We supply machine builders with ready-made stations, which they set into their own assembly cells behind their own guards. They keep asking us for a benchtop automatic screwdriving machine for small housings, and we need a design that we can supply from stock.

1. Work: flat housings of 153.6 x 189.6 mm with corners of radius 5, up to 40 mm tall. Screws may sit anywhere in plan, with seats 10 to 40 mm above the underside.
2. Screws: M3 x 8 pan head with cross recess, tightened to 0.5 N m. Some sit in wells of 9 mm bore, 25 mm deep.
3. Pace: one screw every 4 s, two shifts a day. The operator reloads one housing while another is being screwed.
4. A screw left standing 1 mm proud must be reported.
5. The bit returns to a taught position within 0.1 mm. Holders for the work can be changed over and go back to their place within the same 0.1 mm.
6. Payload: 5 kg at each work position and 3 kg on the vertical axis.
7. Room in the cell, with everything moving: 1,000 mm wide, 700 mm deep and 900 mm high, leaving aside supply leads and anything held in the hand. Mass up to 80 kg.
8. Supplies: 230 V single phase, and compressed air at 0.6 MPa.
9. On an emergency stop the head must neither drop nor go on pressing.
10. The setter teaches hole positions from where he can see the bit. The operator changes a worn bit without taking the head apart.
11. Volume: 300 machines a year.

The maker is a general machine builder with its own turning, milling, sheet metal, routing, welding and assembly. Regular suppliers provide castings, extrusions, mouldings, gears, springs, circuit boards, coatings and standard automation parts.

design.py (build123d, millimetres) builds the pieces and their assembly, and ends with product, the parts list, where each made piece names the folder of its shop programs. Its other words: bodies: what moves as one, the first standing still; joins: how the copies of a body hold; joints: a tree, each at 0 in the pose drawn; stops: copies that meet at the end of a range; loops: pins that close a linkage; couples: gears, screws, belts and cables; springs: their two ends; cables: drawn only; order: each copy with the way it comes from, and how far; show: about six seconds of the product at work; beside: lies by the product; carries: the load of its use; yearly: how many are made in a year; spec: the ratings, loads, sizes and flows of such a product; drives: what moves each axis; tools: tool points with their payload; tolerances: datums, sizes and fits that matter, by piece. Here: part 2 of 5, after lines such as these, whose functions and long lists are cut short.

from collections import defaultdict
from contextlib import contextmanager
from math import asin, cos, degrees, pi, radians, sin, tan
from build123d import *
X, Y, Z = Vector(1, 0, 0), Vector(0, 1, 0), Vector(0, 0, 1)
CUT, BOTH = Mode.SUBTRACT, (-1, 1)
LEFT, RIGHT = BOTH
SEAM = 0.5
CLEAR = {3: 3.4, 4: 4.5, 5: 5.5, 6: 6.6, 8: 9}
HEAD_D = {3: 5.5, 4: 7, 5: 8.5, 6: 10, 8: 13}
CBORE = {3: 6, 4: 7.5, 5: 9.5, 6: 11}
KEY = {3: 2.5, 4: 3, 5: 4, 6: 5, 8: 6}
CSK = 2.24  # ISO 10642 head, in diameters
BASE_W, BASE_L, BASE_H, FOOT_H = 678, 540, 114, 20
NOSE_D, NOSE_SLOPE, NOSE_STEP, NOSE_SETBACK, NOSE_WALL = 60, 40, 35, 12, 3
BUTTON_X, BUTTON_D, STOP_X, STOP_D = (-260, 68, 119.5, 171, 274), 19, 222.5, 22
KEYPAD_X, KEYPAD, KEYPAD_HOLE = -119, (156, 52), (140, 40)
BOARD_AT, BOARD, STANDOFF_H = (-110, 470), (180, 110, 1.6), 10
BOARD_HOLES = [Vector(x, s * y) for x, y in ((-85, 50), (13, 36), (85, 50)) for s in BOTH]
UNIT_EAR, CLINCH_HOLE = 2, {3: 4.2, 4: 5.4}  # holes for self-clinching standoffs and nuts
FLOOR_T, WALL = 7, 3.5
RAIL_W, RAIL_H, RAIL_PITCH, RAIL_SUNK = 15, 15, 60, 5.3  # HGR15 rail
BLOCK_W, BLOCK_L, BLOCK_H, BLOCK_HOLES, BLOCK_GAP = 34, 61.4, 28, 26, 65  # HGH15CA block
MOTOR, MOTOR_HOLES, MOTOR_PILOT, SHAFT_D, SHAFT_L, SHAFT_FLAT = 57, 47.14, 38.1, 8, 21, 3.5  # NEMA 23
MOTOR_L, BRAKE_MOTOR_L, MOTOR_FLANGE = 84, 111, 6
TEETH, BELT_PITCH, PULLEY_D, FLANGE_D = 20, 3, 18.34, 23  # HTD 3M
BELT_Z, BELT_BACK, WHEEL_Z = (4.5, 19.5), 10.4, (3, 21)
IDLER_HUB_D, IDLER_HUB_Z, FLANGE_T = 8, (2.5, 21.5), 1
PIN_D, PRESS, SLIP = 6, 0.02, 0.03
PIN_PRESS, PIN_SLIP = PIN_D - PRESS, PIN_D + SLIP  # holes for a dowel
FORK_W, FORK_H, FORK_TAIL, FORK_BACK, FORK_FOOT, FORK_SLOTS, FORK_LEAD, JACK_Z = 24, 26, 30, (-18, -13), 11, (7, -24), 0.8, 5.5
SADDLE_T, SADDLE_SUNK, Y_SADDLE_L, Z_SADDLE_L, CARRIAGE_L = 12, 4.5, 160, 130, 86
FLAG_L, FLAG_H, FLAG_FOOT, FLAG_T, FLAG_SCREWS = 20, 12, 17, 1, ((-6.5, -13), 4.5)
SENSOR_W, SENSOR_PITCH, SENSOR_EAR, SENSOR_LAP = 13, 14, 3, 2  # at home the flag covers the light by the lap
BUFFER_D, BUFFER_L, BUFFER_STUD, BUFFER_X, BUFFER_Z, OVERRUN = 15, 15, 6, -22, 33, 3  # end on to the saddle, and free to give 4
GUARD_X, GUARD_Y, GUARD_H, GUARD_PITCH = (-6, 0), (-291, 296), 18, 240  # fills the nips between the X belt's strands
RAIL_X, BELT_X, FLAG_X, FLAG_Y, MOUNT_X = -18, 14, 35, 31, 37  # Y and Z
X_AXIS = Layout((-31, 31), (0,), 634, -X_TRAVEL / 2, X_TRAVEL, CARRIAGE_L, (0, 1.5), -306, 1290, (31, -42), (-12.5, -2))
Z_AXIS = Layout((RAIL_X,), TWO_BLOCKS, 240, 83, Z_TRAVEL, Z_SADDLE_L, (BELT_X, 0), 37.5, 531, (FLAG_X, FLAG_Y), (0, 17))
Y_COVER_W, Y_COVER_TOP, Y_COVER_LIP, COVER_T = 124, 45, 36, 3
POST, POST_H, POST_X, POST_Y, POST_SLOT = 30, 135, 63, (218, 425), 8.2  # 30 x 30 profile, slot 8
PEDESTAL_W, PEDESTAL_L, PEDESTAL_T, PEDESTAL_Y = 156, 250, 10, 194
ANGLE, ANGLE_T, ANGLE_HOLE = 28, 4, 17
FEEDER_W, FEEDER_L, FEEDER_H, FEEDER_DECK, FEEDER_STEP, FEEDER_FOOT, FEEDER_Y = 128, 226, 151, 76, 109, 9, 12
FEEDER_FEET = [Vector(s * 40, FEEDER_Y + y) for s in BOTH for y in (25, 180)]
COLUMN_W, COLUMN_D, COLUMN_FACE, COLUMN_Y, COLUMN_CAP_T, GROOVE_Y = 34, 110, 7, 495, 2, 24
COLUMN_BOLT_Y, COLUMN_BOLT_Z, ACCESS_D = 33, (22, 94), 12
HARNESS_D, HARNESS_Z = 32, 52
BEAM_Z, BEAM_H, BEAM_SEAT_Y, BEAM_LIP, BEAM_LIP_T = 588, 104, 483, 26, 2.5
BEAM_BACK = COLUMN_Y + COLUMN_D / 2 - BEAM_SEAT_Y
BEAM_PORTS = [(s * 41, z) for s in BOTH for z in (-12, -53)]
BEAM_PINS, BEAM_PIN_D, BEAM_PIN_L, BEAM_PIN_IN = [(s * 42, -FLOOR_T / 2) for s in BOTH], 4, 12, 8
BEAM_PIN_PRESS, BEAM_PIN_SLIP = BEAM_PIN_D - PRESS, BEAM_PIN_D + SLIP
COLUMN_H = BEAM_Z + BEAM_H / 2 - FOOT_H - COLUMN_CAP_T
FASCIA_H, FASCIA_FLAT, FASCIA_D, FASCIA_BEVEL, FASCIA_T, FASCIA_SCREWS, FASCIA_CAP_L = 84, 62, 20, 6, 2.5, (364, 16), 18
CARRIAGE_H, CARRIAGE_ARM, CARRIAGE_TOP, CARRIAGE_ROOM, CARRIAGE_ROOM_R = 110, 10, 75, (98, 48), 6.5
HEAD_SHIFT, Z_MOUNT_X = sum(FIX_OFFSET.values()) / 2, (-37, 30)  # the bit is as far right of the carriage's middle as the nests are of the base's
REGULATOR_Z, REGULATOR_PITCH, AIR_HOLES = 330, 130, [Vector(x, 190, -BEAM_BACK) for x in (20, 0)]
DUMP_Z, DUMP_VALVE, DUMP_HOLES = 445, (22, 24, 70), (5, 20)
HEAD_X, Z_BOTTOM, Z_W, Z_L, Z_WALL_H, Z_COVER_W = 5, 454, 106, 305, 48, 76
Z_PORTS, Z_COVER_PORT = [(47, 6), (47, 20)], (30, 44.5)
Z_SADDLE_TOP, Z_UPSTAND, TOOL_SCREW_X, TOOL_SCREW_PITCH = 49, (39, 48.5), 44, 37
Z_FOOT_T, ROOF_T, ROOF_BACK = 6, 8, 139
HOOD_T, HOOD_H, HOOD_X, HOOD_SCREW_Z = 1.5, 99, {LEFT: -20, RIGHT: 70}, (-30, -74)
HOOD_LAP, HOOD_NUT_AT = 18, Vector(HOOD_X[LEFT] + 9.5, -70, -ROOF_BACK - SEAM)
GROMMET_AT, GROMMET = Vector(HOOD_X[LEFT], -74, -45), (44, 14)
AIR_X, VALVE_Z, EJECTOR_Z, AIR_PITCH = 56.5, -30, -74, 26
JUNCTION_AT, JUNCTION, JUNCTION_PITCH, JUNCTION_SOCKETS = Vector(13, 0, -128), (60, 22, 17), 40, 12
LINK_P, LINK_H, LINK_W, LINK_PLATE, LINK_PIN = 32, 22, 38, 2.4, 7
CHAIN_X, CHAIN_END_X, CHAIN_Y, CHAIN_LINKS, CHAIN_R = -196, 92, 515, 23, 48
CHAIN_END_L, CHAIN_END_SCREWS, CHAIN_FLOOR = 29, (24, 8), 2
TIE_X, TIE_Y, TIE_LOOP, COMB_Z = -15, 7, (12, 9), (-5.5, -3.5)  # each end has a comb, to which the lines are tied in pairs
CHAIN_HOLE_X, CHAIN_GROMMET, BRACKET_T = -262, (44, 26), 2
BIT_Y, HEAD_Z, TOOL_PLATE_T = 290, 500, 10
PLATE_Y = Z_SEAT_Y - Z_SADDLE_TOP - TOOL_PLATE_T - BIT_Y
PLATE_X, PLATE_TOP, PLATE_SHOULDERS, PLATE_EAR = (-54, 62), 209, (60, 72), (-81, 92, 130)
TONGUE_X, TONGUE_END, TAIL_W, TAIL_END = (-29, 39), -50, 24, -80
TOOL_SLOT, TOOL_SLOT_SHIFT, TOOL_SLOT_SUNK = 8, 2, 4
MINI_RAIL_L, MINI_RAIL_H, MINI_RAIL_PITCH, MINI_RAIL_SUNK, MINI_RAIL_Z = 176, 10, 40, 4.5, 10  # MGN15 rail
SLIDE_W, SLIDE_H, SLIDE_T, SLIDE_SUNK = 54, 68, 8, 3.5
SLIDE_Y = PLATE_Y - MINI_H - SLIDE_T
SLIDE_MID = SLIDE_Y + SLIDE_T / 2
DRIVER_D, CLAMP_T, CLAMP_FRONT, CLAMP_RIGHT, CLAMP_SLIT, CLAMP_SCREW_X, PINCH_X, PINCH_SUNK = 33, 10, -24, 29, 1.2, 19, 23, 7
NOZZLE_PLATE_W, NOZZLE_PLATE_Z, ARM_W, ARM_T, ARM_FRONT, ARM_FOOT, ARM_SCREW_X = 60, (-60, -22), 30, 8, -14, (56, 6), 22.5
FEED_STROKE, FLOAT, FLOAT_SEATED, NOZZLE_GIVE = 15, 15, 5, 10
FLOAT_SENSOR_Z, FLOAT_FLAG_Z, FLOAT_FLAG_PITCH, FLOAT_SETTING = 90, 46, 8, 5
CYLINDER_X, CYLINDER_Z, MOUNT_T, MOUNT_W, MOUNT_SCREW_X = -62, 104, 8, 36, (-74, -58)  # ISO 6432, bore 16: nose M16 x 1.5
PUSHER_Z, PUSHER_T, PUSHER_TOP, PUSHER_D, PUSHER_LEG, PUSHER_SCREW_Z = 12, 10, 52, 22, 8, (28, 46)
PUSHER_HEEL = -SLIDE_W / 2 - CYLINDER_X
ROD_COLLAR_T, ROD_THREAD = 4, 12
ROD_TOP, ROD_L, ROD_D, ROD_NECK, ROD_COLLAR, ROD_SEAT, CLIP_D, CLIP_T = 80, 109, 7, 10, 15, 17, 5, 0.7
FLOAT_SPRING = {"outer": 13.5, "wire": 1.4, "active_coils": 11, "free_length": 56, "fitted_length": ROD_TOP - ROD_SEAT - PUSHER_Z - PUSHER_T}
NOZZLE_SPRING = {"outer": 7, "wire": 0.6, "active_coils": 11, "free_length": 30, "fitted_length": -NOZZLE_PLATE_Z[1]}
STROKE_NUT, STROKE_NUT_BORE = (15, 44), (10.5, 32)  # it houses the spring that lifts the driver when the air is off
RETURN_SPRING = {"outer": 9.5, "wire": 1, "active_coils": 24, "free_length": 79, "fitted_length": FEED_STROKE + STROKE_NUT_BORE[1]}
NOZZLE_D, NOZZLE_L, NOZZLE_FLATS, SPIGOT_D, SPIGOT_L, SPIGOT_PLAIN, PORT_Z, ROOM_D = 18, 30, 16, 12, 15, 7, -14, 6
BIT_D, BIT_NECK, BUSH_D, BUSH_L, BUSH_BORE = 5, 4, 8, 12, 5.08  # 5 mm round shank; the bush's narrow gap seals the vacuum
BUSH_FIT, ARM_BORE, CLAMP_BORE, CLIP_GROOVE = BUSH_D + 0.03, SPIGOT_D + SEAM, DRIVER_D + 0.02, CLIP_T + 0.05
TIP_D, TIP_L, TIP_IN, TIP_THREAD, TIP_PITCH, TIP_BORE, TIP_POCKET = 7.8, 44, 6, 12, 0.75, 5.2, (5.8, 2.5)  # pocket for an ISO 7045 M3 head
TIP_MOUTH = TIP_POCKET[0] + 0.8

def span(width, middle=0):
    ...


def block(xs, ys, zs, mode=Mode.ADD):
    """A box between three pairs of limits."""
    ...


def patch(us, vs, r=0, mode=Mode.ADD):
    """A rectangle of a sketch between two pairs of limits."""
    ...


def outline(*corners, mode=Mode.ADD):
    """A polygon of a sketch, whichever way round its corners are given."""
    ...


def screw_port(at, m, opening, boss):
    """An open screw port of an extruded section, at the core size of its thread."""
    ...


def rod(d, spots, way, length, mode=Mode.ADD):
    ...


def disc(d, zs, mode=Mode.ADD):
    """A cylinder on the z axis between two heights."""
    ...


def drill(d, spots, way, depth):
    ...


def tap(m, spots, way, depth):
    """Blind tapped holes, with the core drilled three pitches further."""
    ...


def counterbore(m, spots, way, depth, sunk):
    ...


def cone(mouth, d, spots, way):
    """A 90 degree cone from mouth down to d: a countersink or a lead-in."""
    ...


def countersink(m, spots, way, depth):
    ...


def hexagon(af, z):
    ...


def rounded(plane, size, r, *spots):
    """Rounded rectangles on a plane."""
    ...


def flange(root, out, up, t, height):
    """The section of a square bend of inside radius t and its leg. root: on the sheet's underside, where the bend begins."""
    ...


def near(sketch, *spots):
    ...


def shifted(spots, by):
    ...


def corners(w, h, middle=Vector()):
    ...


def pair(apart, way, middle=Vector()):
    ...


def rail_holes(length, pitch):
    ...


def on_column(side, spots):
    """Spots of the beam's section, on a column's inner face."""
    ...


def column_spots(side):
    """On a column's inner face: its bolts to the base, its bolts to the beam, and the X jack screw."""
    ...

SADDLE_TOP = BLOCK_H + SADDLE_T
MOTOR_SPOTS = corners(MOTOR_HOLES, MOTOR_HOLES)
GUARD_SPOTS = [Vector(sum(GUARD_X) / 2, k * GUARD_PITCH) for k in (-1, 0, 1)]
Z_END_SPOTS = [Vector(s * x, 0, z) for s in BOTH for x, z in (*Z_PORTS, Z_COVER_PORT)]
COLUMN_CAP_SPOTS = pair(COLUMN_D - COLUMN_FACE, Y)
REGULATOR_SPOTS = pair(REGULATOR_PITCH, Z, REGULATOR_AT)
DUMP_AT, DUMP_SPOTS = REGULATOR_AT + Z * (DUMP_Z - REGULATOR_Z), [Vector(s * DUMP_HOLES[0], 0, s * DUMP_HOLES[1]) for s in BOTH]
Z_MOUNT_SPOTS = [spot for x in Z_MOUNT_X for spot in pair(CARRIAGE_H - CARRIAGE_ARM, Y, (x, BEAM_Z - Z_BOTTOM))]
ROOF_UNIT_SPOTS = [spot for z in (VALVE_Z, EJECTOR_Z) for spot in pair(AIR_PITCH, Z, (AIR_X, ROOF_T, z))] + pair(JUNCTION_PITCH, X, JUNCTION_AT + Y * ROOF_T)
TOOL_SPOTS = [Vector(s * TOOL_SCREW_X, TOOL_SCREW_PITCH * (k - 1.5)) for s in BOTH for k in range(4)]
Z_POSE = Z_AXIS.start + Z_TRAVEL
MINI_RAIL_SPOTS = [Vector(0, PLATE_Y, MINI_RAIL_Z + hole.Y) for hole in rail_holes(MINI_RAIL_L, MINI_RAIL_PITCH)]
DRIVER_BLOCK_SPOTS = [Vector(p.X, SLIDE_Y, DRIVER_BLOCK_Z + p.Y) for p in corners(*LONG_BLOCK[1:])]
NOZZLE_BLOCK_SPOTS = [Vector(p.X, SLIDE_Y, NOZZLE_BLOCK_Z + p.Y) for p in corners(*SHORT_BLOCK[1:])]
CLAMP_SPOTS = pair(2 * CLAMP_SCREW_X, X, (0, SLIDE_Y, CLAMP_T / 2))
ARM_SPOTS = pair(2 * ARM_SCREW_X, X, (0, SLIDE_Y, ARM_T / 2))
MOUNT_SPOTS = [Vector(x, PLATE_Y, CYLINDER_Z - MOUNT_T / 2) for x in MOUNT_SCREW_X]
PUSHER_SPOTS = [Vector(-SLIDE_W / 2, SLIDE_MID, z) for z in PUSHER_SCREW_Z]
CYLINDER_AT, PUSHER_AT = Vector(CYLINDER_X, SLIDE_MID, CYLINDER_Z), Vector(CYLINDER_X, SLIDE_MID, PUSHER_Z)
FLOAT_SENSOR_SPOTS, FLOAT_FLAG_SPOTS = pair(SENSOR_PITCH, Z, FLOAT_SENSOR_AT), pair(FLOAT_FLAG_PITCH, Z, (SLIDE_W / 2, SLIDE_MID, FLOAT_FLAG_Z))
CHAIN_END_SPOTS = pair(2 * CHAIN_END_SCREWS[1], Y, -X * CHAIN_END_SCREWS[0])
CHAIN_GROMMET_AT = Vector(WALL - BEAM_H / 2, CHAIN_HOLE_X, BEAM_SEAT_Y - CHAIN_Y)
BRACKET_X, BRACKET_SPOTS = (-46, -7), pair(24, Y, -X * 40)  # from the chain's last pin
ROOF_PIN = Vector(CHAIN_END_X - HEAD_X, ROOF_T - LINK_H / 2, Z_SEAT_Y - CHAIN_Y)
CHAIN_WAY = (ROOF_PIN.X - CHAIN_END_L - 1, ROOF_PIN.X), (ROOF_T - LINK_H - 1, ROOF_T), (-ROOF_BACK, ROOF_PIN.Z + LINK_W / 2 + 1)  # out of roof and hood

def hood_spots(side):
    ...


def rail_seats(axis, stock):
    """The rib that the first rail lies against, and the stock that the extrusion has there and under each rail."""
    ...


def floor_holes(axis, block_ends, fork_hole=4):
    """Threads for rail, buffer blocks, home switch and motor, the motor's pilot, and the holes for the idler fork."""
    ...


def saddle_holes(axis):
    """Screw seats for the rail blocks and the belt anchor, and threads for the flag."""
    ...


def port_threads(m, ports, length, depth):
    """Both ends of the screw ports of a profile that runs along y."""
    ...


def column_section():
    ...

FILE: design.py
def make_column(side):
    low, high, jack = column_spots(side)
    inner, out = -side * COLUMN_W / 2, side * X
    with BuildPart() as column:
        extrude(column_section(), COLUMN_H)
        drill(CLEAR[6], low + high, out, WALL)
        drill(PIN_SLIP, [(inner, 0, z) for z in COLUMN_BOLT_Z], out, WALL)
        drill(BEAM_PIN_SLIP, on_column(side, BEAM_PINS), out, WALL)
        drill(4, on_column(side, [(BUFFER_X, BUFFER_Z)]), out, WALL)
        drill(ACCESS_D, shifted(low + high + jack, out * COLUMN_W), -out, WALL)
        drill(4, pair(2 * FASCIA_SCREWS[1], Z, (side * (FASCIA_SCREWS[0] - (BASE_W + COLUMN_W) / 2), -COLUMN_D / 2, BEAM_Z - FOOT_H)), Y, COLUMN_FACE)
        tap(3, shifted(COLUMN_CAP_SPOTS, Z * COLUMN_H), -Z, 7)
        if side == LEFT:
            drill(CLEAR[4], jack, out, WALL)
            drill(HARNESS_D, [(inner, 0, HARNESS_Z), (inner, CHAIN_Y - COLUMN_Y, BEAM_Z - FOOT_H)], out, WALL)
        else:
            drill(4, REGULATOR_SPOTS + shifted(DUMP_SPOTS, DUMP_AT), -Y, COLUMN_FACE)
    return column.part


def make_left_column():
    return make_column(LEFT)


def make_right_column():
    return make_column(RIGHT)


def make_column_cap():
    with BuildPart() as cap:
        extrude(rounded(Plane.XY, (COLUMN_W - SEAM, COLUMN_D), 1.5), COLUMN_CAP_T)
        drill(CLEAR[3], COLUMN_CAP_SPOTS, Z, COLUMN_CAP_T)
    return cap.part


def beam_section(stock=0):
    with BuildSketch(Plane.XZ) as section:
        patch(span(BEAM_H), (-BEAM_BACK, BEAM_LIP), 1)
        patch(span(BEAM_H - 2 * BEAM_LIP_T), (0, BEAM_LIP), mode=CUT)
        patch(span(BEAM_H - 2 * WALL), (WALL - BEAM_BACK, -FLOOR_T), mode=CUT)
        rail_seats(X_AXIS, stock)
        for x, z in BEAM_PORTS:
            s = 1 if x > 0 else -1
            patch((x, s * BEAM_H / 2), span(11, z))
            screw_port((x, z), 6, 90 + 90 * s, 11)
    return section.sketch


MOTOR_WAY, MOTOR_WAY_R = (span(MOTOR + 5, X_AXIS.belt_x), (X_AXIS.motor.Y - MOTOR / 2 - 66, BASE_W / 2 + 8)), 6


def make_beam():
    with BuildPart() as beam:
        extrude(beam_section(), BASE_W / 2, both=True)
        floor_holes(X_AXIS, ())
        drill(3, GUARD_SPOTS, -Z, FLOOR_T)
        with BuildSketch(Plane.XY.offset(-BEAM_BACK)):  # the motor's way in
            patch(*MOTOR_WAY, MOTOR_WAY_R)
        extrude(amount=WALL, mode=CUT)
        with BuildSketch(Plane(origin=CHAIN_GROMMET_AT, x_dir=Y, z_dir=-X)):
            SlotOverall(*CHAIN_GROMMET)
        extrude(amount=WALL, mode=CUT)
        drill(3, [(-BEAM_H / 2, CHAIN_X + p.X, CHAIN_GROMMET_AT.Z - p.Y) for p in CHAIN_END_SPOTS], X, WALL)
        drill(ACCESS_D, AIR_HOLES, Z, WALL)
        for s in BOTH:
            drill(6, [(x, s * BASE_W / 2, z) for x, z in BEAM_PORTS], -s * Y, 15)
            drill(BEAM_PIN_PRESS, [(x, s * BASE_W / 2, z) for x, z in BEAM_PINS], -s * Y, BEAM_PIN_IN + 2)
    return beam.part


def make_nip_guard():
    with BuildPart() as guard:
        block(GUARD_X, GUARD_Y, (0, GUARD_H))
        drill(CLEAR[3], GUARD_SPOTS, Z, GUARD_H)
    return guard.part


def fascia_corners(inset):
    half, flat = FASCIA_H / 2 - inset, FASCIA_FLAT / 2 - inset / 4
    knee, front = FASCIA_BEVEL - FASCIA_D + 0.6 * inset, inset - FASCIA_D
    return [(0, half), (knee, half), (front, flat), (front, -flat), (knee, -half), (0, -half)]


def beam_cover_section():
    with BuildSketch(Plane.YZ) as section:
        outline(*fascia_corners(0))
        outline(*fascia_corners(FASCIA_T), mode=CUT)
        with Locations((-FASCIA_D, 0)):
            with GridLocations(0, 5.5, 1, 5):
                Rectangle(1, 1.5, mode=CUT)
    return section.sketch


def make_beam_cover():
    with BuildPart() as cover:
        extrude(beam_cover_section(), BASE_W / 2 + COLUMN_W, both=True)
        drill(CLEAR[4] + SEAM, [(a * FASCIA_SCREWS[0], -FASCIA_D, b * FASCIA_SCREWS[1]) for a in BOTH for b in BOTH], Y, FASCIA_T)
    return cover.part


def make_beam_end_cap():
    with BuildPart() as cap:
        with BuildSketch(Plane.YZ):
            outline(*[(y, z - SEAM * (1 if z > 0 else -1)) for y, z in fascia_corners(FASCIA_T)])
        extrude(amount=FASCIA_CAP_L / 2, both=True)
        drill(CLEAR[4], pair(2 * FASCIA_SCREWS[1], Z), -Y, FASCIA_D)
    return cap.part


def make_x_carriage():
    with BuildPart() as carriage:
        with BuildSketch(Plane.XZ):
            patch(span(CARRIAGE_H), (BLOCK_H, CARRIAGE_TOP))
            patch(span(CARRIAGE_H - 2 * CARRIAGE_ARM), (SADDLE_TOP, CARRIAGE_TOP), mode=CUT)
        extrude(amount=CARRIAGE_L / 2, both=True)
        with BuildSketch(Plane.XY.offset(SADDLE_TOP)):  # room for the outer block screws
            RectangleRounded(*CARRIAGE_ROOM, CARRIAGE_ROOM_R)
        extrude(amount=CARRIAGE_TOP, mode=CUT)
        saddle_holes(X_AXIS)
        tap(5, [spot for x in Z_MOUNT_X for spot in pair(CARRIAGE_H - CARRIAGE_ARM, X, (0, HEAD_SHIFT + x, CARRIAGE_TOP))], -Z, 11)
    return carriage.part


# ---------------------------------------------------------------- Z unit


def z_channel_section(stock=0):
    with BuildSketch(Plane.XZ) as section:
        patch(span(Z_W), (-FLOOR_T, Z_WALL_H), 1)
        patch(span(Z_W - 2 * WALL), (0, Z_WALL_H), mode=CUT)
        with Locations((0, (Z_WALL_H - FLOOR_T) / 2)):
            with GridLocations(Z_W, 14, 2, 3):
                Rectangle(1, 1.5, mode=CUT)
        rail_seats(Z_AXIS, stock)
        for s in BOTH:
            for x, z in Z_PORTS:
                screw_port((s * x, z), 3, 90 + 90 * s, 7)
    return section.sketch


def make_z_channel():
    with BuildPart() as channel:
        extrude(z_channel_section(), Z_L, dir=Y)
        floor_holes(Z_AXIS, BOTH[1:], CLEAR[4])
        countersink(5, Z_MOUNT_SPOTS, -Z, FLOOR_T)
        port_threads(3, Z_PORTS, Z_L, 8)
    return channel.part


def z_cover_section():
    with BuildSketch(Plane.XZ) as section:
        patch(span(Z_COVER_W), (Z_WALL_H - COVER_T, Z_WALL_H), 1)
        for s in BOTH:
            screw_port((s * Z_COVER_PORT[0], Z_COVER_PORT[1]), 3, 270, 6.6)
        with Locations((0, Z_WALL_H)):
            with GridLocations(5.5, 0, 7, 1):
                Rectangle(1.5, 1, mode=CUT)
    return section.sketch


def make_z_cover():
    with BuildPart() as cover:
        extrude(z_cover_section(), Z_L, dir=Y)
        port_threads(3, [Z_COVER_PORT], Z_L, 8)
    return cover.part


def make_z_saddle():
    with BuildPart() as saddle:
        with BuildSketch(Plane.XZ):
            patch(span(2 * Z_UPSTAND[1]), (BLOCK_H, Z_SADDLE_TOP))
            patch(span(2 * Z_UPSTAND[0]), (SADDLE_TOP, Z_SADDLE_TOP), mode=CUT)
        extrude(amount=Z_SADDLE_L / 2, both=True)
        saddle_holes(Z_AXIS)
        tap(5, shifted(TOOL_SPOTS, Z * Z_SADDLE_TOP), -Z, 12)
    return saddle.part


def make_z_foot_plate():
    with BuildPart() as plate:
        with BuildSketch(Plane.XZ):
            patch(span(Z_W), (-FLOOR_T, Z_WALL_H), 1)
        extrude(amount=Z_FOOT_T)
        drill(CLEAR[3], Z_END_SPOTS, -Y, Z_FOOT_T)
        drill(CLEAR[4], [(BELT_X, 0, JACK_Z)], -Y, Z_FOOT_T)
        drill(4, [Z_AXIS.buffers[-1]], -Y, Z_FOOT_T)
    return plate.part


def make_z_roof():
    with BuildPart() as roof:
        with BuildSketch(Plane.XZ):
            patch(span(Z_W), (-FLOOR_T, Z_WALL_H + 1))
            patch((HOOD_X[LEFT], HOOD_X[RIGHT]), (-ROOF_BACK, -FLOOR_T))
        extrude(amount=-ROOF_T)
        block(*CHAIN_WAY, CUT)
        countersink(3, shifted(Z_END_SPOTS, Y * ROOF_T) + ROOF_UNIT_SPOTS, -Y, ROOF_T)
        drill(3, [(ROOF_PIN.X + p.X, ROOF_T, ROOF_PIN.Z - p.Y) for p in BRACKET_SPOTS], -Y, ROOF_T)
        for s in BOTH:
            tap(3, hood_spots(s), -s * X, 6)
    return roof.part


def grommet_outline(size, origin, grow=0):
    with BuildSketch(Plane(origin=origin, x_dir=Z, z_dir=-X)) as hole:
        SlotOverall(size[0] + 2 * grow, size[1] + 2 * grow)
    return hole.sketch


HOOD_BOTTOM, HOOD_FRONT, HOOD_BACK_H = ROOF_T - HOOD_H, -FLOOR_T - SEAM, HOOD_H - LINK_H - 2


def make_z_hood():  # no line runs through it, so that it slides off to the right, and forward under the chain
    left, root, back = HOOD_X[LEFT] + SEAM, HOOD_X[RIGHT] - HOOD_T, HOOD_NUT_AT.Z + HOOD_T
    with BuildPart() as hood:
        block((left, root), (HOOD_BOTTOM, HOOD_BOTTOM + HOOD_T), (back, HOOD_FRONT))
        extrude(flange(Vector(root, HOOD_BOTTOM, HOOD_FRONT), X, Y, HOOD_T, HOOD_H), HOOD_FRONT - back - 1, dir=-Z)
        block(*CHAIN_WAY, CUT)
        extrude(flange(Vector(left, HOOD_BOTTOM, back), -Z, Y, HOOD_T, HOOD_BACK_H), root - left - 1, dir=X)
        drill(CLEAR[3] + 0.4, hood_spots(RIGHT), X, HOOD_T)
        drill(CLEAR[4] + 0.3, [HOOD_NUT_AT], -Z, HOOD_T)
    return hood.part


def make_hood_wall():  # stays on the roof, with the lines to the head
    outside, root = HOOD_X[LEFT] - HOOD_T, HOOD_NUT_AT.Z + 2 * HOOD_T
    with BuildPart() as wall:
        block((outside, HOOD_X[LEFT]), (HOOD_BOTTOM, ROOF_T), (root, HOOD_FRONT))
        extrude(flange(Vector(outside, -1, root), -Z, X, HOOD_T, HOOD_X[RIGHT] - SEAM - outside), -HOOD_BOTTOM - 2 * HOOD_T - 2, dir=-Y)
        block((outside + HOOD_LAP, HOOD_X[RIGHT]), (HOOD_BOTTOM, HOOD_BOTTOM + HOOD_BACK_H - 4), (HOOD_NUT_AT.Z, root), CUT)
        extrude(grommet_outline(GROMMET, GROMMET_AT), HOOD_T, mode=CUT)
        drill(CLEAR[3] + 0.4, hood_spots(LEFT), -X, HOOD_T)
        drill(CLINCH_HOLE[4], [HOOD_NUT_AT], Z, HOOD_T)
    return wall.part


def make_chain_bracket():
    with BuildPart() as bracket:
        with BuildSketch():
            patch(BRACKET_X, span(LINK_W), 2)
        extrude(amount=BRACKET_T)
        drill(CLEAR[3], BRACKET_SPOTS + CHAIN_END_SPOTS, Z, BRACKET_T)
    return bracket.part


# ---------------------------------------------------------------- head

PLATE_FACE = Plane.XZ.offset(-PLATE_Y)
SLIDE_FACE = Plane.XZ.offset(-SLIDE_Y)
TOOL_SLOTS = shifted(TOOL_SPOTS, Vector(TOOL_SLOT_SHIFT, Z_BOTTOM + Z_POSE - HEAD_Z))


def make_tool_plate():
    (left, right), (ear, ear_low, ear_high) = PLATE_X, PLATE_EAR
    with BuildPart() as plate:
        with BuildSketch(PLATE_FACE) as shape:
            patch(PLATE_X, (PLATE_SHOULDERS[1], PLATE_TOP))
            patch((left, 0), (PLATE_SHOULDERS[0], PLATE_TOP))
            patch((ear, 0), (ear_low, ear_high))
            patch(TONGUE_X, (TONGUE_END, PLATE_TOP))
            patch(span(TAIL_W), (TAIL_END, 0))
            fillet(near(shape, (TONGUE_X[0], PLATE_SHOULDERS[0])), 16)
            fillet(near(shape, (TONGUE_X[1], PLATE_SHOULDERS[1]), (left, ear_low), (left, ear_high), *[(x, TONGUE_END) for x in span(TAIL_W)]), 5.5)
            with Locations(*TOOL_SLOTS):
                SlotCenterToCenter(TOOL_SLOT, CLEAR[5], mode=CUT)
        extrude(amount=-TOOL_PLATE_T)
        with BuildSketch(PLATE_FACE):
            with Locations(*TOOL_SLOTS):
                SlotCenterToCenter(TOOL_SLOT, CBORE[5])
        extrude(amount=-TOOL_SLOT_SUNK, mode=CUT)
        drill(3, MINI_RAIL_SPOTS + FLOAT_SENSOR_SPOTS, Y, TOOL_PLATE_T)
        drill(5, [(TONGUE_X[1] - 5, PLATE_Y, TONGUE_END + 15)], Y, TOOL_PLATE_T)  # spare M5
        counterbore(4, shifted(MOUNT_SPOTS, Y * TOOL_PLATE_T), -Y, TOOL_PLATE_T, SADDLE_SUNK)
    return plate.part


def make_driver_slide():
    lug = (9, 19)  # stops the nozzle's way up
    with BuildPart() as slide:
        with BuildSketch(SLIDE_FACE) as shape:
            patch(span(SLIDE_W), (0, SLIDE_H))
            patch(lug, (NOZZLE_PLATE_Z[1] + NOZZLE_GIVE, 0))
            fillet(near(shape, *[(x, 0) for x in lug]), 4.5)
        extrude(amount=-SLIDE_T)
        counterbore(3, DRIVER_BLOCK_SPOTS, Y, SLIDE_T, SLIDE_SUNK)
        counterbore(4, shifted(CLAMP_SPOTS, Y * SLIDE_T), -Y, SLIDE_T, SADDLE_SUNK)
        tap(4, PUSHER_SPOTS, X, 9.5)
        tap(4, [Y * SLIDE_MID], Z, 10)
        tap(3, FLOAT_FLAG_SPOTS, -X, 6)
    return slide.part


def make_float_flag():  # at full feed it still covers the light only if a screw stands proud
    slot = FLOAT_FLAG_PITCH + FLOAT_SETTING
    with BuildPart() as flag:
        with BuildSketch(Plane.YZ.offset(SLIDE_W / 2)):
            patch(span(SLIDE_T, SLIDE_MID), (FLOAT_FLAG_Z - slot / 2 - 5, FLOAT_SENSOR_Z + FEED_STROKE - FLOAT_SEATED - SEAM), 0.5)
            with Locations((SLIDE_MID, FLOAT_FLAG_Z)):
                SlotCenterToCenter(slot, CLEAR[3], rotation=90, mode=CUT)
        extrude(amount=FLAG_T)
    return flag.part


def clamp_outline():
    with BuildSketch() as shape:
        patch((-SLIDE_W / 2, CLAMP_RIGHT), (CLAMP_FRONT, SLIDE_Y))
        chamfer(near(shape, (-SLIDE_W / 2, CLAMP_FRONT)), 6)
    return shape.sketch


def make_driver_clamp():
    pinch = [Vector(PINCH_X, CLAMP_FRONT, CLAMP_T / 2)]
    with BuildPart() as clamp:
        extrude(clamp_outline(), CLAMP_T)
        disc(CLAMP_BORE, (0, CLAMP_T), CUT)
        cone(DRIVER_D + 1, DRIVER_D, [Z * CLAMP_T], -Z)
        tap(4, pinch, Y, 10 - CLAMP_FRONT)
        counterbore(4, pinch, Y, -CLAMP_FRONT, PINCH_SUNK)
        block((0, CLAMP_RIGHT), span(CLAMP_SLIT), (0, CLAMP_T), CUT)
        tap(4, CLAMP_SPOTS, -Y, 9)
    return clamp.part


def make_nozzle_slide():
    low, high = NOZZLE_PLATE_Z
    with BuildPart() as slide:
        block(span(NOZZLE_PLATE_W), (SLIDE_Y, SLIDE_Y + SLIDE_T), (0, high - low))
        counterbore(3, shifted(NOZZLE_BLOCK_SPOTS, -Z * low), Y, SLIDE_T, SLIDE_SUNK)
        drill(4, ARM_SPOTS, Y, SLIDE_T)
        drill(CLEAR[5], [Y * SLIDE_MID], Z, high - low)
    return slide.part


def make_nozzle_arm():
    foot = SLIDE_Y - ARM_FOOT[1]
    with BuildPart() as arm:
        with BuildSketch() as shape:
            patch(span(ARM_W), (ARM_FRONT, SLIDE_Y))
            patch(span(ARM_FOOT[0]), (foot, SLIDE_Y))
            fillet(near(shape, *[(x, y) for x in span(ARM_W) for y in (ARM_FRONT, foot)]), 3.5)
            Circle(ARM_BORE / 2, mode=CUT)  # wide: the nozzle is centred on the bit before its nut is tightened
        extrude(amount=ARM_T)
        drill(CLEAR[4], ARM_SPOTS, -Y, ARM_FOOT[1])
    return arm.part


def make_cylinder_mount():
    with BuildPart() as mount:
        with BuildSketch() as shape:
            patch(span(MOUNT_W), (-15, PLATE_Y - SLIDE_MID))
            fillet(shape.vertices().group_by(Axis.Y)[0], 2)
            Circle(8, mode=CUT)  # M16 x 1.5
        extrude(amount=-MOUNT_T)
        tap(4, shifted(MOUNT_SPOTS, -CYLINDER_AT), -Y, 8)
    return mount.part


def make_push_bracket():
    with BuildPart() as bracket:
        with BuildSketch(Plane.XZ):
            patch((-PUSHER_D / 2, PUSHER_HEEL), (0, PUSHER_T))
            patch((PUSHER_HEEL - PUSHER_LEG, PUSHER_HEEL), (0, PUSHER_TOP - PUSHER_Z))
        extrude(amount=PUSHER_D / 2, both=True)
        disc(ROD_D + 0.8, (0, PUSHER_T), CUT)  # wide: the rail guides the slide, the rod only pushes it
        drill(CLEAR[4], shifted(PUSHER_SPOTS, -PUSHER_AT), -X, PUSHER_LEG)
    return bracket.part


ROD_STOP = PUSHER_Z + PUSHER_T + FLOAT - ROD_TOP
ROD_GROOVE = PUSHER_Z - CLIP_T - ROD_TOP


def make_spring_rod():
    with BuildPart() as spring_rod:
        disc(ROD_D, (-ROD_L, 0))
        chamfer(spring_rod.edges().sort_by(Axis.Z)[0], 0.5)
        disc(ROD_NECK, (ROD_STOP, 0))
        disc(ROD_COLLAR, (-ROD_SEAT, ROD_COLLAR_T - ROD_SEAT))
        with BuildSketch(Plane.XZ):  # groove for DIN 6799 5
            patch((CLIP_D / 2, ROD_D), (ROD_GROOVE, ROD_GROOVE + CLIP_GROOVE))
        revolve(axis=Axis.Z, mode=CUT)
        tap(6, [Vector()], -Z, ROD_THREAD)
    return spring_rod.part


def make_stroke_nut():
    with BuildPart() as nut:
        disc(STROKE_NUT[0], (0, STROKE_NUT[1]))
        chamfer(nut.edges().filter_by(GeomType.CIRCLE), 0.5)
        disc(6, (0, STROKE_NUT[1]), CUT)
        disc(STROKE_NUT_BORE[0], (0, STROKE_NUT_BORE[1]), CUT)
    return nut.part

def make_nozzle_body():
    seat = SPIGOT_L - BUSH_L
    with BuildPart() as body:
        disc(NOZZLE_D, (-NOZZLE_L, 0))
        disc(SPIGOT_D, (0, SPIGOT_L))  # M12 x 1 above the arm
        chamfer([body.edges().sort_by(Axis.Z)[k] for k in (0, -1)], 0.6)
        disc(ROOM_D, (-NOZZLE_L, SPIGOT_L), CUT)
        disc(BUSH_D, (seat, SPIGOT_L), CUT)
        disc(8, (-NOZZLE_L, TIP_IN + 2 - NOZZLE_L), CUT)  # M8 x 0.75
        disc(8 - TIP_PITCH, (-NOZZLE_L, TIP_IN + 4 - NOZZLE_L), CUT)
        for s in BOTH:
            block((s * NOZZLE_FLATS / 2, s * NOZZLE_D), span(NOZZLE_D), (-NOZZLE_L, 0), CUT)
            drill(5, [(s * NOZZLE_FLATS / 2, 0, PORT_Z)], -s * X, NOZZLE_FLATS / 2)
    return body.part


def make_guide_bush():
    with BuildPart() as bush:
        disc(BUSH_FIT, (0, BUSH_L))
        chamfer(bush.edges().sort_by(Axis.Z)[0], 0.3)
        disc(BUSH_BORE, (0, BUSH_L), CUT)
    return bush.part


def make_nozzle_tip():
    with BuildPart() as tip:
        disc(TIP_D, (-TIP_L, 0))
        disc(8, (-TIP_THREAD, 0))  # M8 x 0.75
        chamfer(tip.edges().sort_by(Axis.Z)[-1], 0.5)
        disc(TIP_BORE, (-TIP_L, 0), CUT)
        disc(TIP_POCKET[0], (-TIP_L, TIP_POCKET[1] - TIP_L), CUT)
        cone(TIP_MOUTH, TIP_POCKET[0], [-Z * TIP_L], Z)
    return tip.part


def make_spring(sizes):
    with BuildPart() as spring:
        disc(sizes["outer"], (0, sizes["fitted_length"]))
        disc(sizes["outer"] - 2 * sizes["wire"], (0, sizes["fitted_length"]), CUT)
    return spring.part


def make_float_spring():
    return make_spring(FLOAT_SPRING)


def make_nozzle_spring():
    return make_spring(NOZZLE_SPRING)


def make_return_spring():
    return make_spring(RETURN_SPRING)


def make_controller_board():
    with BuildPart() as board:
        block(span(BOARD[0]), span(BOARD[1]), (0, BOARD[2]))
        drill(3.2, BOARD_HOLES, Z, BOARD[2])
    return board.part


# ---------------------------------------------------------------- standard parts


def shank(m, length):
    disc(m, (0.12 * m - length, 0))
    with Locations(-Z * (length - 0.06 * m)):
        Cone(0.38 * m, m / 2, 0.12 * m)


def make_cap_screw(m, length):
    with BuildPart() as screw:
        disc(HEAD_D[m], (0, m))
        chamfer(screw.edges().sort_by(Axis.Z)[-1], m / 10)
        shank(m, length)
        extrude(hexagon(KEY[m], m), -0.55 * m, mode=CUT)
    return screw.part


def make_sunk_screw(m, length):
    with BuildPart() as screw:
        Cone(m / 2, CSK * m / 2, (CSK - 1) * m / 2, align=(Align.CENTER, Align.CENTER, Align.MAX))
        shank(m, length)
        extrude(hexagon(0.8 * KEY[m], 0), -0.44 * m, mode=CUT)
    return screw.part


def make_button_screw(m, length):
    with BuildPart() as screw:
        disc(1.9 * m, (0, 0.55 * m))
        fillet(screw.edges().sort_by(Axis.Z)[-1], 0.47 * m)
        shank(m, length)
        extrude(hexagon(0.8 * KEY[m], 0.55 * m), -0.33 * m, mode=CUT)
    return screw.part


def make_pan_screw():
    with BuildPart() as screw:
        disc(5.6, (0, 2.4))
        fillet(screw.edges().sort_by(Axis.Z)[-1], 1.2)
        shank(3, 8)
        for w, h in ((3, 0.7), (0.7, 3)):
            block(span(w), span(h), (1, 2.4), CUT)
    return screw.part


def make_set_screw():
    with BuildPart() as screw:
        shank(4, 5)
        extrude(hexagon(2, 0), -1.6, mode=CUT)
    return screw.part


def make_shoulder_screw():
    length = -NOZZLE_PLATE_Z[0]
    with BuildPart() as screw:
        disc(9, (0, 4))
        disc(5, (-length, 0))
        shank(4, length + 8)
        extrude(hexagon(3, 4), -2.2, mode=CUT)
    return screw.part


def make_dowel(d, length):
    with BuildPart() as pin:
        disc(d, (0, length))
        chamfer(pin.edges().filter_by(GeomType.CIRCLE), d / 10)
    return pin.part


def make_nut(d, af, height):
    with BuildPart() as nut:
        extrude(hexagon(af, 0), height)
        disc(d, (0, height), CUT)
    return nut.part


def make_lock_nut(m):
    with BuildPart() as nut:
        extrude(hexagon(HEAD_D[m], 0), 0.8 * m)
        disc(0.9 * HEAD_D[m], (0, m + 1))
        disc(m, (0, m + 1), CUT)
    return nut.part


def make_clinch_nut():
    with BuildPart() as nut:
        disc(7.9, (0, 2))
        disc(CLINCH_HOLE[4], (-0.9, 0))
        disc(4, (-0.9, 2), CUT)
    return nut.part


def make_ring(bore, d, height):
    with BuildPart() as ring:
        disc(d, (0, height))
        disc(bore, (0, height), CUT)
    return ring.part


def make_e_clip():
    with BuildPart() as clip:
        disc(11, (0, CLIP_T))
        disc(CLIP_D, (0, CLIP_T), CUT)
        block((0, 6), span(4.1), (0, CLIP_T), CUT)
    return clip.part


def make_foot():
    with BuildPart() as foot:
        Cone(13, 16, FOOT_H, align=(Align.CENTER, Align.CENTER, Align.MAX))
        disc(8, (0, 12))
    return foot.part


def make_hole_plug():
    with BuildPart() as plug:
        disc(ACCESS_D + 3, (0, 1.5))
        fillet(plug.edges().sort_by(Axis.Z)[-1], 1.2)
        disc(ACCESS_D + 0.2, (-WALL, 0))
        disc(ACCESS_D - 3, (-WALL, 0), CUT)
    return plug.part


def make_cable_bush(hole, wall):
    with BuildPart() as bush:
        disc(hole + 2.5, (0, 1))
        disc(hole + 0.2, (-wall, 0))
        disc(hole - 3, (-wall, 1), CUT)
    return bush.part


def make_grommet(size, wall):
    with BuildPart() as grommet:
        extrude(grommet_outline(size, -X * wall, 2), 1.5)
        extrude(grommet_outline(size, Vector()), wall)
        extrude(grommet_outline(size, Vector(), 0.7), -1.5)
        extrude(grommet_outline(size, Vector(), -2), wall + 2, both=True, mode=CUT)
    return grommet.part


def make_cable_tie(width, height, r):
    with BuildPart() as tie:
        with BuildSketch(Plane.YZ):
            RectangleRounded(width + 1.8, height + 1.8, r + 0.9)
            patch(span(4), (height / 2, height / 2 + 3.5))
            RectangleRounded(width, height, r, mode=CUT)
        extrude(amount=1.25, both=True)
    return tie.part


def make_corner_bracket():
    with BuildPart() as bracket:
        with BuildSketch(Plane.YZ):
            outline((0, 0), (0, ANGLE), (-ANGLE_T, ANGLE), (-ANGLE, ANGLE_T), (-ANGLE, 0))
        extrude(amount=ANGLE / 2, both=True)
        block(span(ANGLE - 6), (-ANGLE, -ANGLE_T), (ANGLE_T, ANGLE), CUT)
        drill(CLEAR[6], [-Y * ANGLE_HOLE], Z, ANGLE_T)
        drill(CLEAR[6], [Z * ANGLE_HOLE], -Y, ANGLE_T)
    return bracket.part


def make_slot_nut():
    with BuildPart() as nut:
        with BuildSketch():
            outline((-7.8, 2.2), (7.8, 2.2), (7.8, 4.8), (5, 7.6), (-5, 7.6), (-7.8, 4.8))
            patch(span(POST_SLOT - 0.4), (0.8, 2.2))
        extrude(amount=5, both=True)
        drill(5, [Vector()], Y, 8)
    return nut.part


# ---------------------------------------------------------------- bought motion parts


def rail_section(height, gap):
    with BuildSketch(Plane.XZ) as section:
        patch(span(RAIL_W + 2 * gap), (0, height + gap))
        with Locations(*pair(RAIL_W + 2 * gap, X, Y * (height - 3.5))):
            Circle(1.6, mode=CUT)
    return section.sketch


def make_rail(length):
    with BuildPart() as rail:
        extrude(rail_section(RAIL_H, 0), length / 2, both=True)
        counterbore(4, shifted(rail_holes(length, RAIL_PITCH), Z * RAIL_H), -Z, RAIL_H, RAIL_SUNK)
    return rail.part


def make_mini_rail():
    with BuildPart() as rail:
        extrude(rail_section(MINI_RAIL_H, 0), MINI_RAIL_L / 2, both=True)
        counterbore(3, shifted(rail_holes(MINI_RAIL_L, MINI_RAIL_PITCH), Z * MINI_RAIL_H), -Z, MINI_RAIL_H, MINI_RAIL_SUNK)
    return rail.part


def make_ball_block(width, height, rail_h, sizes, m, depth):
    length, *holes = sizes
    with BuildPart() as runner:
        block(span(width), span(length - 16), (4.3, height))
        block(span(width - 1), span(length), (4.6, height - 1))
        extrude(rail_section(rail_h, 0.03), length, both=True, mode=CUT)
        drill(m, corners(*holes, Z * height), -Z, depth)
    return runner.part


def make_motor(length):
    with BuildPart() as motor:
        for corner, zs in ((3, (0, MOTOR_FLANGE)), (8, (MOTOR_FLANGE, length))):
            with BuildSketch(Plane.XY.offset(-zs[0])) as section:
                Rectangle(MOTOR, MOTOR)
                chamfer(section.vertices(), corner)
            extrude(amount=zs[0] - zs[1])
        extrude(rounded(Plane.XY.offset(-MOTOR_FLANGE), (19, 19), 4.5, *corners(MOTOR, MOTOR)), -length, mode=CUT)  # the way to the flange's screws
        disc(MOTOR_PILOT, (0, 1.6))
        disc(SHAFT_D + 0.06, (-length + 6, 1.6), CUT)
        disc(36.4, (-52, -12), CUT)
        drill(5, MOTOR_SPOTS, -Z, MOTOR_FLANGE)
        block(span(30), (-MOTOR / 2 - 7, -MOTOR / 2), (4 - length, 16 - length))  # keyed sockets for windings, encoder and brake
    return motor.part


def make_rotor():
    with BuildPart() as rotor:
        disc(SHAFT_D, (-72, SHAFT_L))
        chamfer(rotor.edges().sort_by(Axis.Z)[-1], 0.4)
        disc(36, (-51.9, -12.1))
        block((SHAFT_FLAT, SHAFT_D), span(SHAFT_D), (2.5, SHAFT_L), CUT)
    return rotor.part


HUB_Z, HUB_D = (-4, WHEEL_Z[0]), 18


def toothed_wheel():
    low, high = WHEEL_Z
    with BuildSketch(Plane.XY.offset(low)) as section:
        Circle(PULLEY_D / 2)
        with PolarLocations(PULLEY_D / 2 - 0.3, TEETH, 180 / TEETH):
            Circle(0.9, mode=CUT)
    extrude(section.sketch, high - low)
    disc(FLANGE_D, (low, low + FLANGE_T))
    disc(FLANGE_D, (high - FLANGE_T, high))


def make_pulley():
    with BuildPart() as pulley:
        toothed_wheel()
        disc(HUB_D, HUB_Z)
        disc(SHAFT_D + 0.02, (HUB_Z[0], WHEEL_Z[1]), CUT)
        drill(4, [Z * sum(HUB_Z) / 2], X, HUB_D)
    return pulley.part


def make_idler():
    with BuildPart() as idler:
        toothed_wheel()
        disc(IDLER_HUB_D + 0.06, WHEEL_Z, CUT)
        disc(IDLER_HUB_D + 2.4, span(10.2, sum(WHEEL_Z) / 2), CUT)
    return idler.part


def make_idler_hub():  # the inner rings of both bearings and their spacer are drawn as one
    with BuildPart() as hub:
        disc(IDLER_HUB_D, IDLER_HUB_Z)
        disc(IDLER_HUB_D + 2, span(10, sum(WHEEL_Z) / 2))
        disc(PIN_D, IDLER_HUB_Z, CUT)
    return hub.part


def make_belt(axis):  # its teeth are left off
    with BuildPart() as belt:
        with BuildSketch(Plane.XY.offset(BELT_Z[0])):
            with Locations((0, axis.centres / 2)):
                SlotCenterToCenter(axis.centres, 2 * BELT_BACK, rotation=90)
                SlotCenterToCenter(axis.centres, PULLEY_D, rotation=90, mode=CUT)
        extrude(amount=BELT_Z[1] - BELT_Z[0])
    return belt.part


def make_home_switch():
    with BuildPart() as switch:
        block(span(SENSOR_W), span(SENSOR_PITCH + 6), (0, SENSOR_EAR))
        block(span(SENSOR_W), span(7), (0, 22))
        block(span(5), span(7), (13, 22), CUT)
        drill(CLEAR[3], pair(SENSOR_PITCH, Y), Z, SENSOR_EAR)
    return switch.part


def make_buffer():
    with BuildPart() as buffer:
        disc(BUFFER_D, (0, BUFFER_L))
        fillet(buffer.edges().sort_by(Axis.Z)[-1], 1.5)
        shank(4, BUFFER_STUD)
    return buffer.part


def link_cheeks(x, toward, inner):
    """The two cheeks round one pin of a chain link: the inner ones carry the pin, the outer ones its eye."""
    face = LINK_W / 2 - (LINK_PLATE + 0.2) * inner
    for s in BOTH:
        with BuildSketch(Plane.XZ.offset(s * face)) as cheek:
            patch((x, x + toward * 0.82 * LINK_P), span(LINK_H))
            with Locations((x, 0)):
                Circle(LINK_H / 2)
            with Locations((x + toward * LINK_P, 0)):
                Circle(LINK_H / 2 + 0.3, mode=CUT)
        extrude(cheek.sketch, -s * LINK_PLATE)
        rod(LINK_PIN + 0.2 * (not inner), [(x, -s * (LINK_W / 2 - 0.6 * inner), 0)], s * Y, LINK_PLATE, Mode.ADD if inner else CUT)


def make_chain_link():
    with BuildPart() as link:
        for s in BOTH:
            block(span(14, LINK_P / 2), span(LINK_W), (s * LINK_H / 2, s * (LINK_H / 2 - CHAIN_FLOOR)))
        link_cheeks(0, 1, False)
        link_cheeks(LINK_P, -1, True)
    return link.part


def make_chain_end(inner):
    with BuildPart() as end:
        block((-CHAIN_END_L, -7), span(LINK_W), (-LINK_H / 2, CHAIN_FLOOR - LINK_H / 2))
        link_cheeks(0, -1, inner)
        for s in BOTH:
            block((-10, -7), span(7, s * TIE_Y), (-LINK_H / 2, COMB_Z[1]))
            block((TIE_X - 4, -7), span(7, s * TIE_Y), COMB_Z)
        drill(CLEAR[3], CHAIN_END_SPOTS, -Z, LINK_H)
    return end.part


# ---------------------------------------------------------------- bought parts of the head

# The driver's housing: height, left, right, depth, corner radius
DRIVER_ROWS = [(45, -17, 17, 34, 15), (70, -17.5, 17.5, 35, 15), (97, -18, 20, 36, 15), (130, -19, 21, 38, 15), (160, -19, 23, 38, 15),
               (186, -17, 22, 36, 14), (202, -14, 17, 30, 12), (214, -12, 12, 24, 10)]
DRIVER_TOP, DRIVER_NOSE, CHUCK_END, BIT_TOP, BIT_STEP, BIT_END = DRIVER_ROWS[-1][0], -18, -27, -5, -72, -125
DRIVER_CAP_H, CORD_GUARD_L = 7, 42
LEVER, SELECTOR = ((16, 27), (-11, 5), (98, 168)), ((-13, -1), (-21, -12), (153, 176))


def make_driver_housing():
    with BuildPart() as housing:
        for z, left, right, depth, r in DRIVER_ROWS:
            with BuildSketch(Plane.XY.offset(z)):
                patch((left, right), span(depth), r)
        loft()
        block(*LEVER, CUT)
        block(*SELECTOR[:2], (SELECTOR[2][0], SELECTOR[2][1] + 4), CUT)
        drill(4.5, [(5, -25, 194), (11, -25, 96)], Y, 17)
        with BuildSketch(Plane.XZ.offset(12)):  # vents
            with Locations((-5, 187)):
                with GridLocations(8, 3.5, 2, 3):
                    Rectangle(4, 1.4)
        extrude(amount=10, mode=CUT)
    return housing.part


def make_key(limits, r):
    with BuildPart() as key:
        block(*limits)
        fillet(key.edges().filter_by(Axis.Y), r)
    return key.part


def make_driver_gear_case():
    with BuildPart() as case:
        disc(DRIVER_D, (0, DRIVER_ROWS[0][0]))
        disc(10.06, (0, 40), CUT)
        disc(24.4, (20, 30), CUT)
    return case.part


def make_torque_nut():
    with BuildPart() as nut:
        disc(24, (DRIVER_NOSE, 0))
        chamfer(nut.edges().sort_by(Axis.Z)[0], 4)
        with PolarLocations(12.4, 16):
            Cylinder(1, 26, mode=CUT)
        disc(10.06, (DRIVER_NOSE, 0), CUT)
    return nut.part


def make_cord_guard():
    with BuildPart() as guard:
        Cone(7, 5, CORD_GUARD_L, align=(Align.CENTER, Align.CENTER, Align.MIN))
    return guard.part


def make_driver_cap():
    with BuildPart() as cap:
        disc(20, (0, DRIVER_CAP_H))
        fillet(cap.edges().sort_by(Axis.Z)[-1], 1)
    return cap.part


def make_driver_spindle():
    with BuildPart() as spindle:
        disc(10, (CHUCK_END, 39))
        disc(24, (20.1, 29.9))
        disc(12, (CHUCK_END, DRIVER_NOSE - SEAM))
        disc(BIT_D + 0.04, (CHUCK_END, BIT_TOP), CUT)
        block((1.52, 4), span(BIT_D), (BIT_TOP - 4.5, BIT_TOP))  # drives the bit's flat
        with Locations((-3.3, 0, BIT_TOP - 10)):  # latch ball
            Sphere(1.2)
    return spindle.part


def make_bit():
    with BuildPart() as bit:
        disc(BIT_D, (BIT_STEP, BIT_TOP))
        chamfer(bit.edges().sort_by(Axis.Z)[-1], 0.6)
        disc(BIT_NECK, (BIT_END + 3, BIT_STEP))
        with Locations(Z * (BIT_STEP - 1.5)):
            Cone(BIT_NECK / 2, BIT_D / 2, 3)
        with Locations(Z * (BIT_END + 1.5)):
            Cone(0.5, BIT_NECK / 2, 3)
            with GridLocations(2.7, 2.7, 2, 2):
                Box(2, 2, 8, mode=CUT)
        block((1.5, 4), span(BIT_D), (BIT_TOP - 5, BIT_TOP), CUT)
        with Locations(Z * (BIT_TOP - 10)):
            Torus(3.3, 1.23, mode=CUT)
    return bit.part


CYLINDER_L, CYLINDER_PORTS, CYLINDER_NOSE, CYLINDER_GLAND, CYLINDER_FLAT, BARREL_D = 114, (10, 105), 16, 9, 9, 17.5
CYLINDER_TOP, TAIL_ROD_TOP, TAIL_THREAD, ROD_CAP_L = CYLINDER_L + CYLINDER_GLAND, 211, 50, 16


def make_cylinder():
    with BuildPart() as cylinder:
        disc(BARREL_D, (0, CYLINDER_L))
        disc(16, (-CYLINDER_NOSE, 0))
        for zs in ((0, 21), (CYLINDER_L - 20, CYLINDER_L)):
            disc(21, zs)
            block(span(21), (-12, -CYLINDER_FLAT), zs, CUT)
        extrude(hexagon(22, CYLINDER_L), CYLINDER_GLAND)
        disc(6.06, (-CYLINDER_NOSE, CYLINDER_L + CYLINDER_GLAND), CUT)
        disc(16, (24, 90), CUT)
        drill(5, [(0, -CYLINDER_FLAT, z) for z in CYLINDER_PORTS], Y, 5)
    return cylinder.part


def make_cylinder_rod():
    with BuildPart() as piston:
        disc(6, (ROD_TOP - 10 - CYLINDER_Z, TAIL_ROD_TOP))
        fillet(piston.edges().sort_by(Axis.Z)[-1], 2)
        disc(15.94, (76, 90))
    return piston.part


def make_rod_cap():
    with BuildPart() as cap:
        disc(8, (-ROD_CAP_L, 1.5))
        fillet(cap.edges().sort_by(Axis.Z)[-1], 2.5)
        disc(5.8, (-ROD_CAP_L, 0), CUT)
    return cap.part


ELBOW_AXIS, ELBOW_REACH = 8, 18


def make_elbow(knob):
    """A push-in elbow for 4 mm tube on an M5 stud; with a knob it is a speed controller."""
    with BuildPart() as elbow:
        disc(5, (-3.5, 0))
        extrude(hexagon(8, 0), 3)
        disc(10, (3, 13.5))
        rod(9, [Z * ELBOW_AXIS], X, ELBOW_REACH - 3)
        rod(7, [Z * ELBOW_AXIS], X, ELBOW_REACH)
        if knob:
            disc(3, (13.5, 18))
            disc(7, (18, 22))
        disc(2.5, (-3.5, ELBOW_AXIS + 1.5), CUT)
        drill(2.4, [Z * ELBOW_AXIS], X, ELBOW_REACH)
    return elbow.part


def make_straight_fitting():
    with BuildPart() as fitting:
        disc(5, (-3.5, 0))
        extrude(hexagon(10, 0), 11)
        disc(7, (11, ELBOW_REACH))
        disc(2.5, (-3.5, ELBOW_REACH), CUT)
    return fitting.part


def make_tube_clip():
    with BuildPart() as clip:
        disc(BARREL_D + 4, (-5, 5))
        rod(11, [(-27, -14.5, 0)], X, 36)
        disc(BARREL_D, (-6, 6), CUT)
        block(span(BARREL_D - 1.2), (0, 12), (-6, 6), CUT)
        drill(4.2, [(-27, -14.5, 0)], X, 36)
    return clip.part


def make_ferrite(d, length, bore):
    with BuildPart() as bead:
        disc(d, span(length))
        fillet(bead.edges().filter_by(GeomType.CIRCLE), 3)
        disc(bore, span(length), CUT)
    return bead.part


AIR_UNIT = (24, 38, 56)


def make_air_unit(slices):
    """Hangs by its top face: a manifold with two valves, or the ejector with its filter and switch."""
    w, d, h = AIR_UNIT
    with BuildPart() as unit:
        block(span(w), (-h, 0), span(d))
        for k in range(1, slices):
            block(span(1, w * (k / slices - 0.5)), (-h, -14), span(d), CUT)
        rod(8, [Vector(p.X, -h, p.Y) for p in corners(12, 20)], -Y, 4)
        block(span(10), (-h - 4, -h), span(6))  # keyed socket
        drill(3, pair(AIR_PITCH, Z), -Y, 8)
    return unit.part


def make_head_junction():
    """Hangs by its top face, with five keyed sockets below and the head cable's at its right end."""
    length, height, depth = JUNCTION
    sockets = [Vector(JUNCTION_SOCKETS * k, -height) for k in range(-2, 3)]
    with BuildPart() as box:
        block(span(length), (-height, 0), span(depth))
        rod(8, sockets, -Y, 4)
        drill(5, shifted(sockets, -Y * 4), Y, 3)
        drill(10, [(length / 2, -height / 2 - 3)], -X, 3)
        drill(3, pair(JUNCTION_PITCH, X), -Y, 8)
    return box.part


def make_dump_valve():
    """Air in below and out above; silencer and plug on its outer face."""
    width, depth, height = DUMP_VALVE
    with BuildPart() as valve:
        block(span(width), (0, depth), span(height))
        rod(11, [(0, depth / 2, -height / 2 - 5)], Z, height + 10)
        rod(8, [(5, depth, -8)], Y, 8)
        block(span(10, 5), (depth, depth + 4), span(6, 8))
        drill(CLEAR[4], DUMP_SPOTS, Y, depth)
    return valve.part


def make_filter_regulator():  # its bracket is drawn as a flat strip
    with BuildPart() as unit:
        block(span(24), (0, 2), span(REGULATOR_PITCH + 10))
        block(span(25), (0, 33), span(26))
        rod(22, [(0, 20, -55)], Z, 97)
        rod(20, [(0, 33, 0)], Y, 10)
        drill(CLEAR[4], pair(REGULATOR_PITCH, Z), Y, 2)
    return unit.part


# ---------------------------------------------------------------- presenter: origin under the middle of its front

PICKUP = Vector(HEAD_X, BIT_Y - NOSE_D - PEDESTAL_Y - FEEDER_Y, FEEDER_DECK + 2)
WELL, GATE = (span(74), (0, 44), (FEEDER_DECK - 6, FEEDER_DECK)), (span(31), (0, 2), (FEEDER_DECK - 35, FEEDER_DECK))
HOPPER = (span(FEEDER_W - 16), (FEEDER_STEP + 10, FEEDER_L - 10))


def make_presenter_case():
    with BuildPart() as case:
        with BuildSketch(Plane.YZ) as side:
            outline((0, FEEDER_FOOT), (FEEDER_L, FEEDER_FOOT), (FEEDER_L, FEEDER_H), (FEEDER_STEP, FEEDER_H), (FEEDER_STEP, FEEDER_DECK), (0, FEEDER_DECK))
            fillet([v for v in side.vertices() if v.Y > FEEDER_FOOT + 1], 5)
        extrude(amount=FEEDER_W / 2, both=True)
        rod(16, shifted(FEEDER_FEET, -Y * FEEDER_Y), Z, FEEDER_FOOT)
        drill(4, shifted(FEEDER_FEET, -Y * FEEDER_Y), Z, 9)
        block(*WELL, CUT)
        block(*GATE, CUT)
        block(*HOPPER, (FEEDER_DECK + 10, FEEDER_H), CUT)
        block(span(FEEDER_W), (0, 0.6), span(1, FEEDER_FOOT + 6), CUT)
        for s in BOTH:
            block(span(0.8, s * (FEEDER_W / 2 - 2.5)), (0, 0.6), (FEEDER_FOOT, FEEDER_DECK), CUT)
            block(span(1.5, s * (WELL[0][1] - 0.75)), (0, 2), (WELL[2][0] - 5, FEEDER_DECK), CUT)
        drill(10, [(x, 0, 29) for x in (-25, 0, 25)], Y, 5)
        rod(5.5, [(x, 5, 29) for x in (-25, 0, 25)], -Y, 2.5)
    return case.part


def make_presenter_lid():
    with BuildPart() as lid:
        block(span(FEEDER_W - 8), (FEEDER_STEP + 6, FEEDER_L - 6), (FEEDER_H, FEEDER_H + 2))
    return lid.part


def make_presenter_escapement():
    x, y, top = PICKUP
    with BuildPart() as escapement:
        block(*GATE)
        block(span(40), (0, WELL[1][1]), WELL[2])
        rod(28, [(x, y + 9, FEEDER_DECK)], Z, top - FEEDER_DECK)
        block(span(9, x), (y + 24, FEEDER_STEP - 5), (FEEDER_DECK, top + 2))
        block(span(3.3, x), (y + 24, FEEDER_STEP), (top - 1, top + 2), CUT)
        block(span(22, x), (WELL[1][1] - 2, FEEDER_STEP - 5), (FEEDER_DECK, FEEDER_DECK + 1))
        block((x + 7, x + 22), (y + 48, FEEDER_STEP - 5), (FEEDER_DECK, top + 26))
        block((x - 12, x + 8), (y + 40, y + 62), (top + 12, top + 14))
        block((x - 12, x - 10), (y + 40, y + 62), (FEEDER_DECK, top + 14))
        drill(3.2, [PICKUP], -Z, 9)
        drill(3, pair(23, X, Z * (FEEDER_DECK - 9)), Y, 1.5)
        rod(4.5, pair(20, X, Z * (FEEDER_DECK - 26)), -Y, 1)
    return escapement.part


def make_presenter_eye():
    with BuildPart() as eye:
        block(span(15), (3, 34), (FEEDER_DECK - 6, FEEDER_DECK + 2))
        chamfer(eye.edges().group_by(Axis.Z)[-1], 1.5)
    return eye.part


def make_presenter_counter():
    with BuildPart() as counter:
        extrude(rounded(Plane.XZ, (46, 36), 2), 1.5)
        extrude(rounded(Plane.XZ.offset(1), (28, 14), 1, (-3, 6)), 1, mode=CUT)
        rod(7, [(x, 0, -10) for x in (-13, 0, 13)], -Y, 2.5)
    return counter.part


# ---------------------------------------------------------------- bought electrics

BUTTON_L, STOP_L, KEYPAD_L, ROCKER_L, DSUB_L, INLET_L, PLUG_L = 30, 40, 16, 26, 9, 52, 44
BLUE_KEYS = [(x, y) for x in (8, 25, 42, 59) for y in (15, 0)] + [(x, -15) for x in (-59, -42, -25, -8)] + [(-59, 15)]
GREEN_KEYS, KEYPAD_SCREEN = [(16, -15), (52, -15), (-59, 0)], (-28, 4)


def barbs(hole):
    """Spring catches behind the panel, at both ends of a snap-in unit."""
    for s in BOTH:
        with BuildSketch(Plane.XZ) as barb:
            outline((s * (hole[0] / 2 - 1), -NOSE_WALL), (s * (hole[0] / 2 + 0.5), -NOSE_WALL), (s * (hole[0] / 2 - 1), -NOSE_WALL - 9))
        extrude(barb.sketch, 4, both=True)
        block((s * (hole[0] / 2 - 2.6), s * (hole[0] / 2 - 1.3)), span(hole[1]), (-NOSE_WALL - 11, 0), CUT)


def make_push_button():
    with BuildPart() as button:
        disc(22, (0, 2))
        chamfer(button.edges().sort_by(Axis.Z)[-1], 1.2)
        disc(15, (1, 2), CUT)
        disc(13, (1, 2.5))
        disc(BUTTON_D, (-20, 0))
        block(span(12), span(10), (-BUTTON_L, -20))
    return button.part


def make_stop_button():
    with BuildPart() as button:
        disc(34, (12, 23))
        fillet(button.edges().sort_by(Axis.Z)[-1], 6)
        disc(18, (6, 12))
        disc(28, (0, 6))
        disc(STOP_D, (-20, 0))
        block(span(16), span(14), (-STOP_L, -20))
    return button.part


def make_keypad_bezel():
    with BuildPart() as bezel:
        extrude(rounded(Plane.XY, KEYPAD, 4), 3)
        chamfer(bezel.edges().group_by(Axis.Z)[-1], 1.2)
        extrude(rounded(Plane.XY.offset(2), (139, 46), 5), 1, mode=CUT)
        extrude(rounded(Plane.XY, [v - 0.4 for v in KEYPAD_HOLE], 3.5), -KEYPAD_L)
        barbs(KEYPAD_HOLE)
    return bezel.part
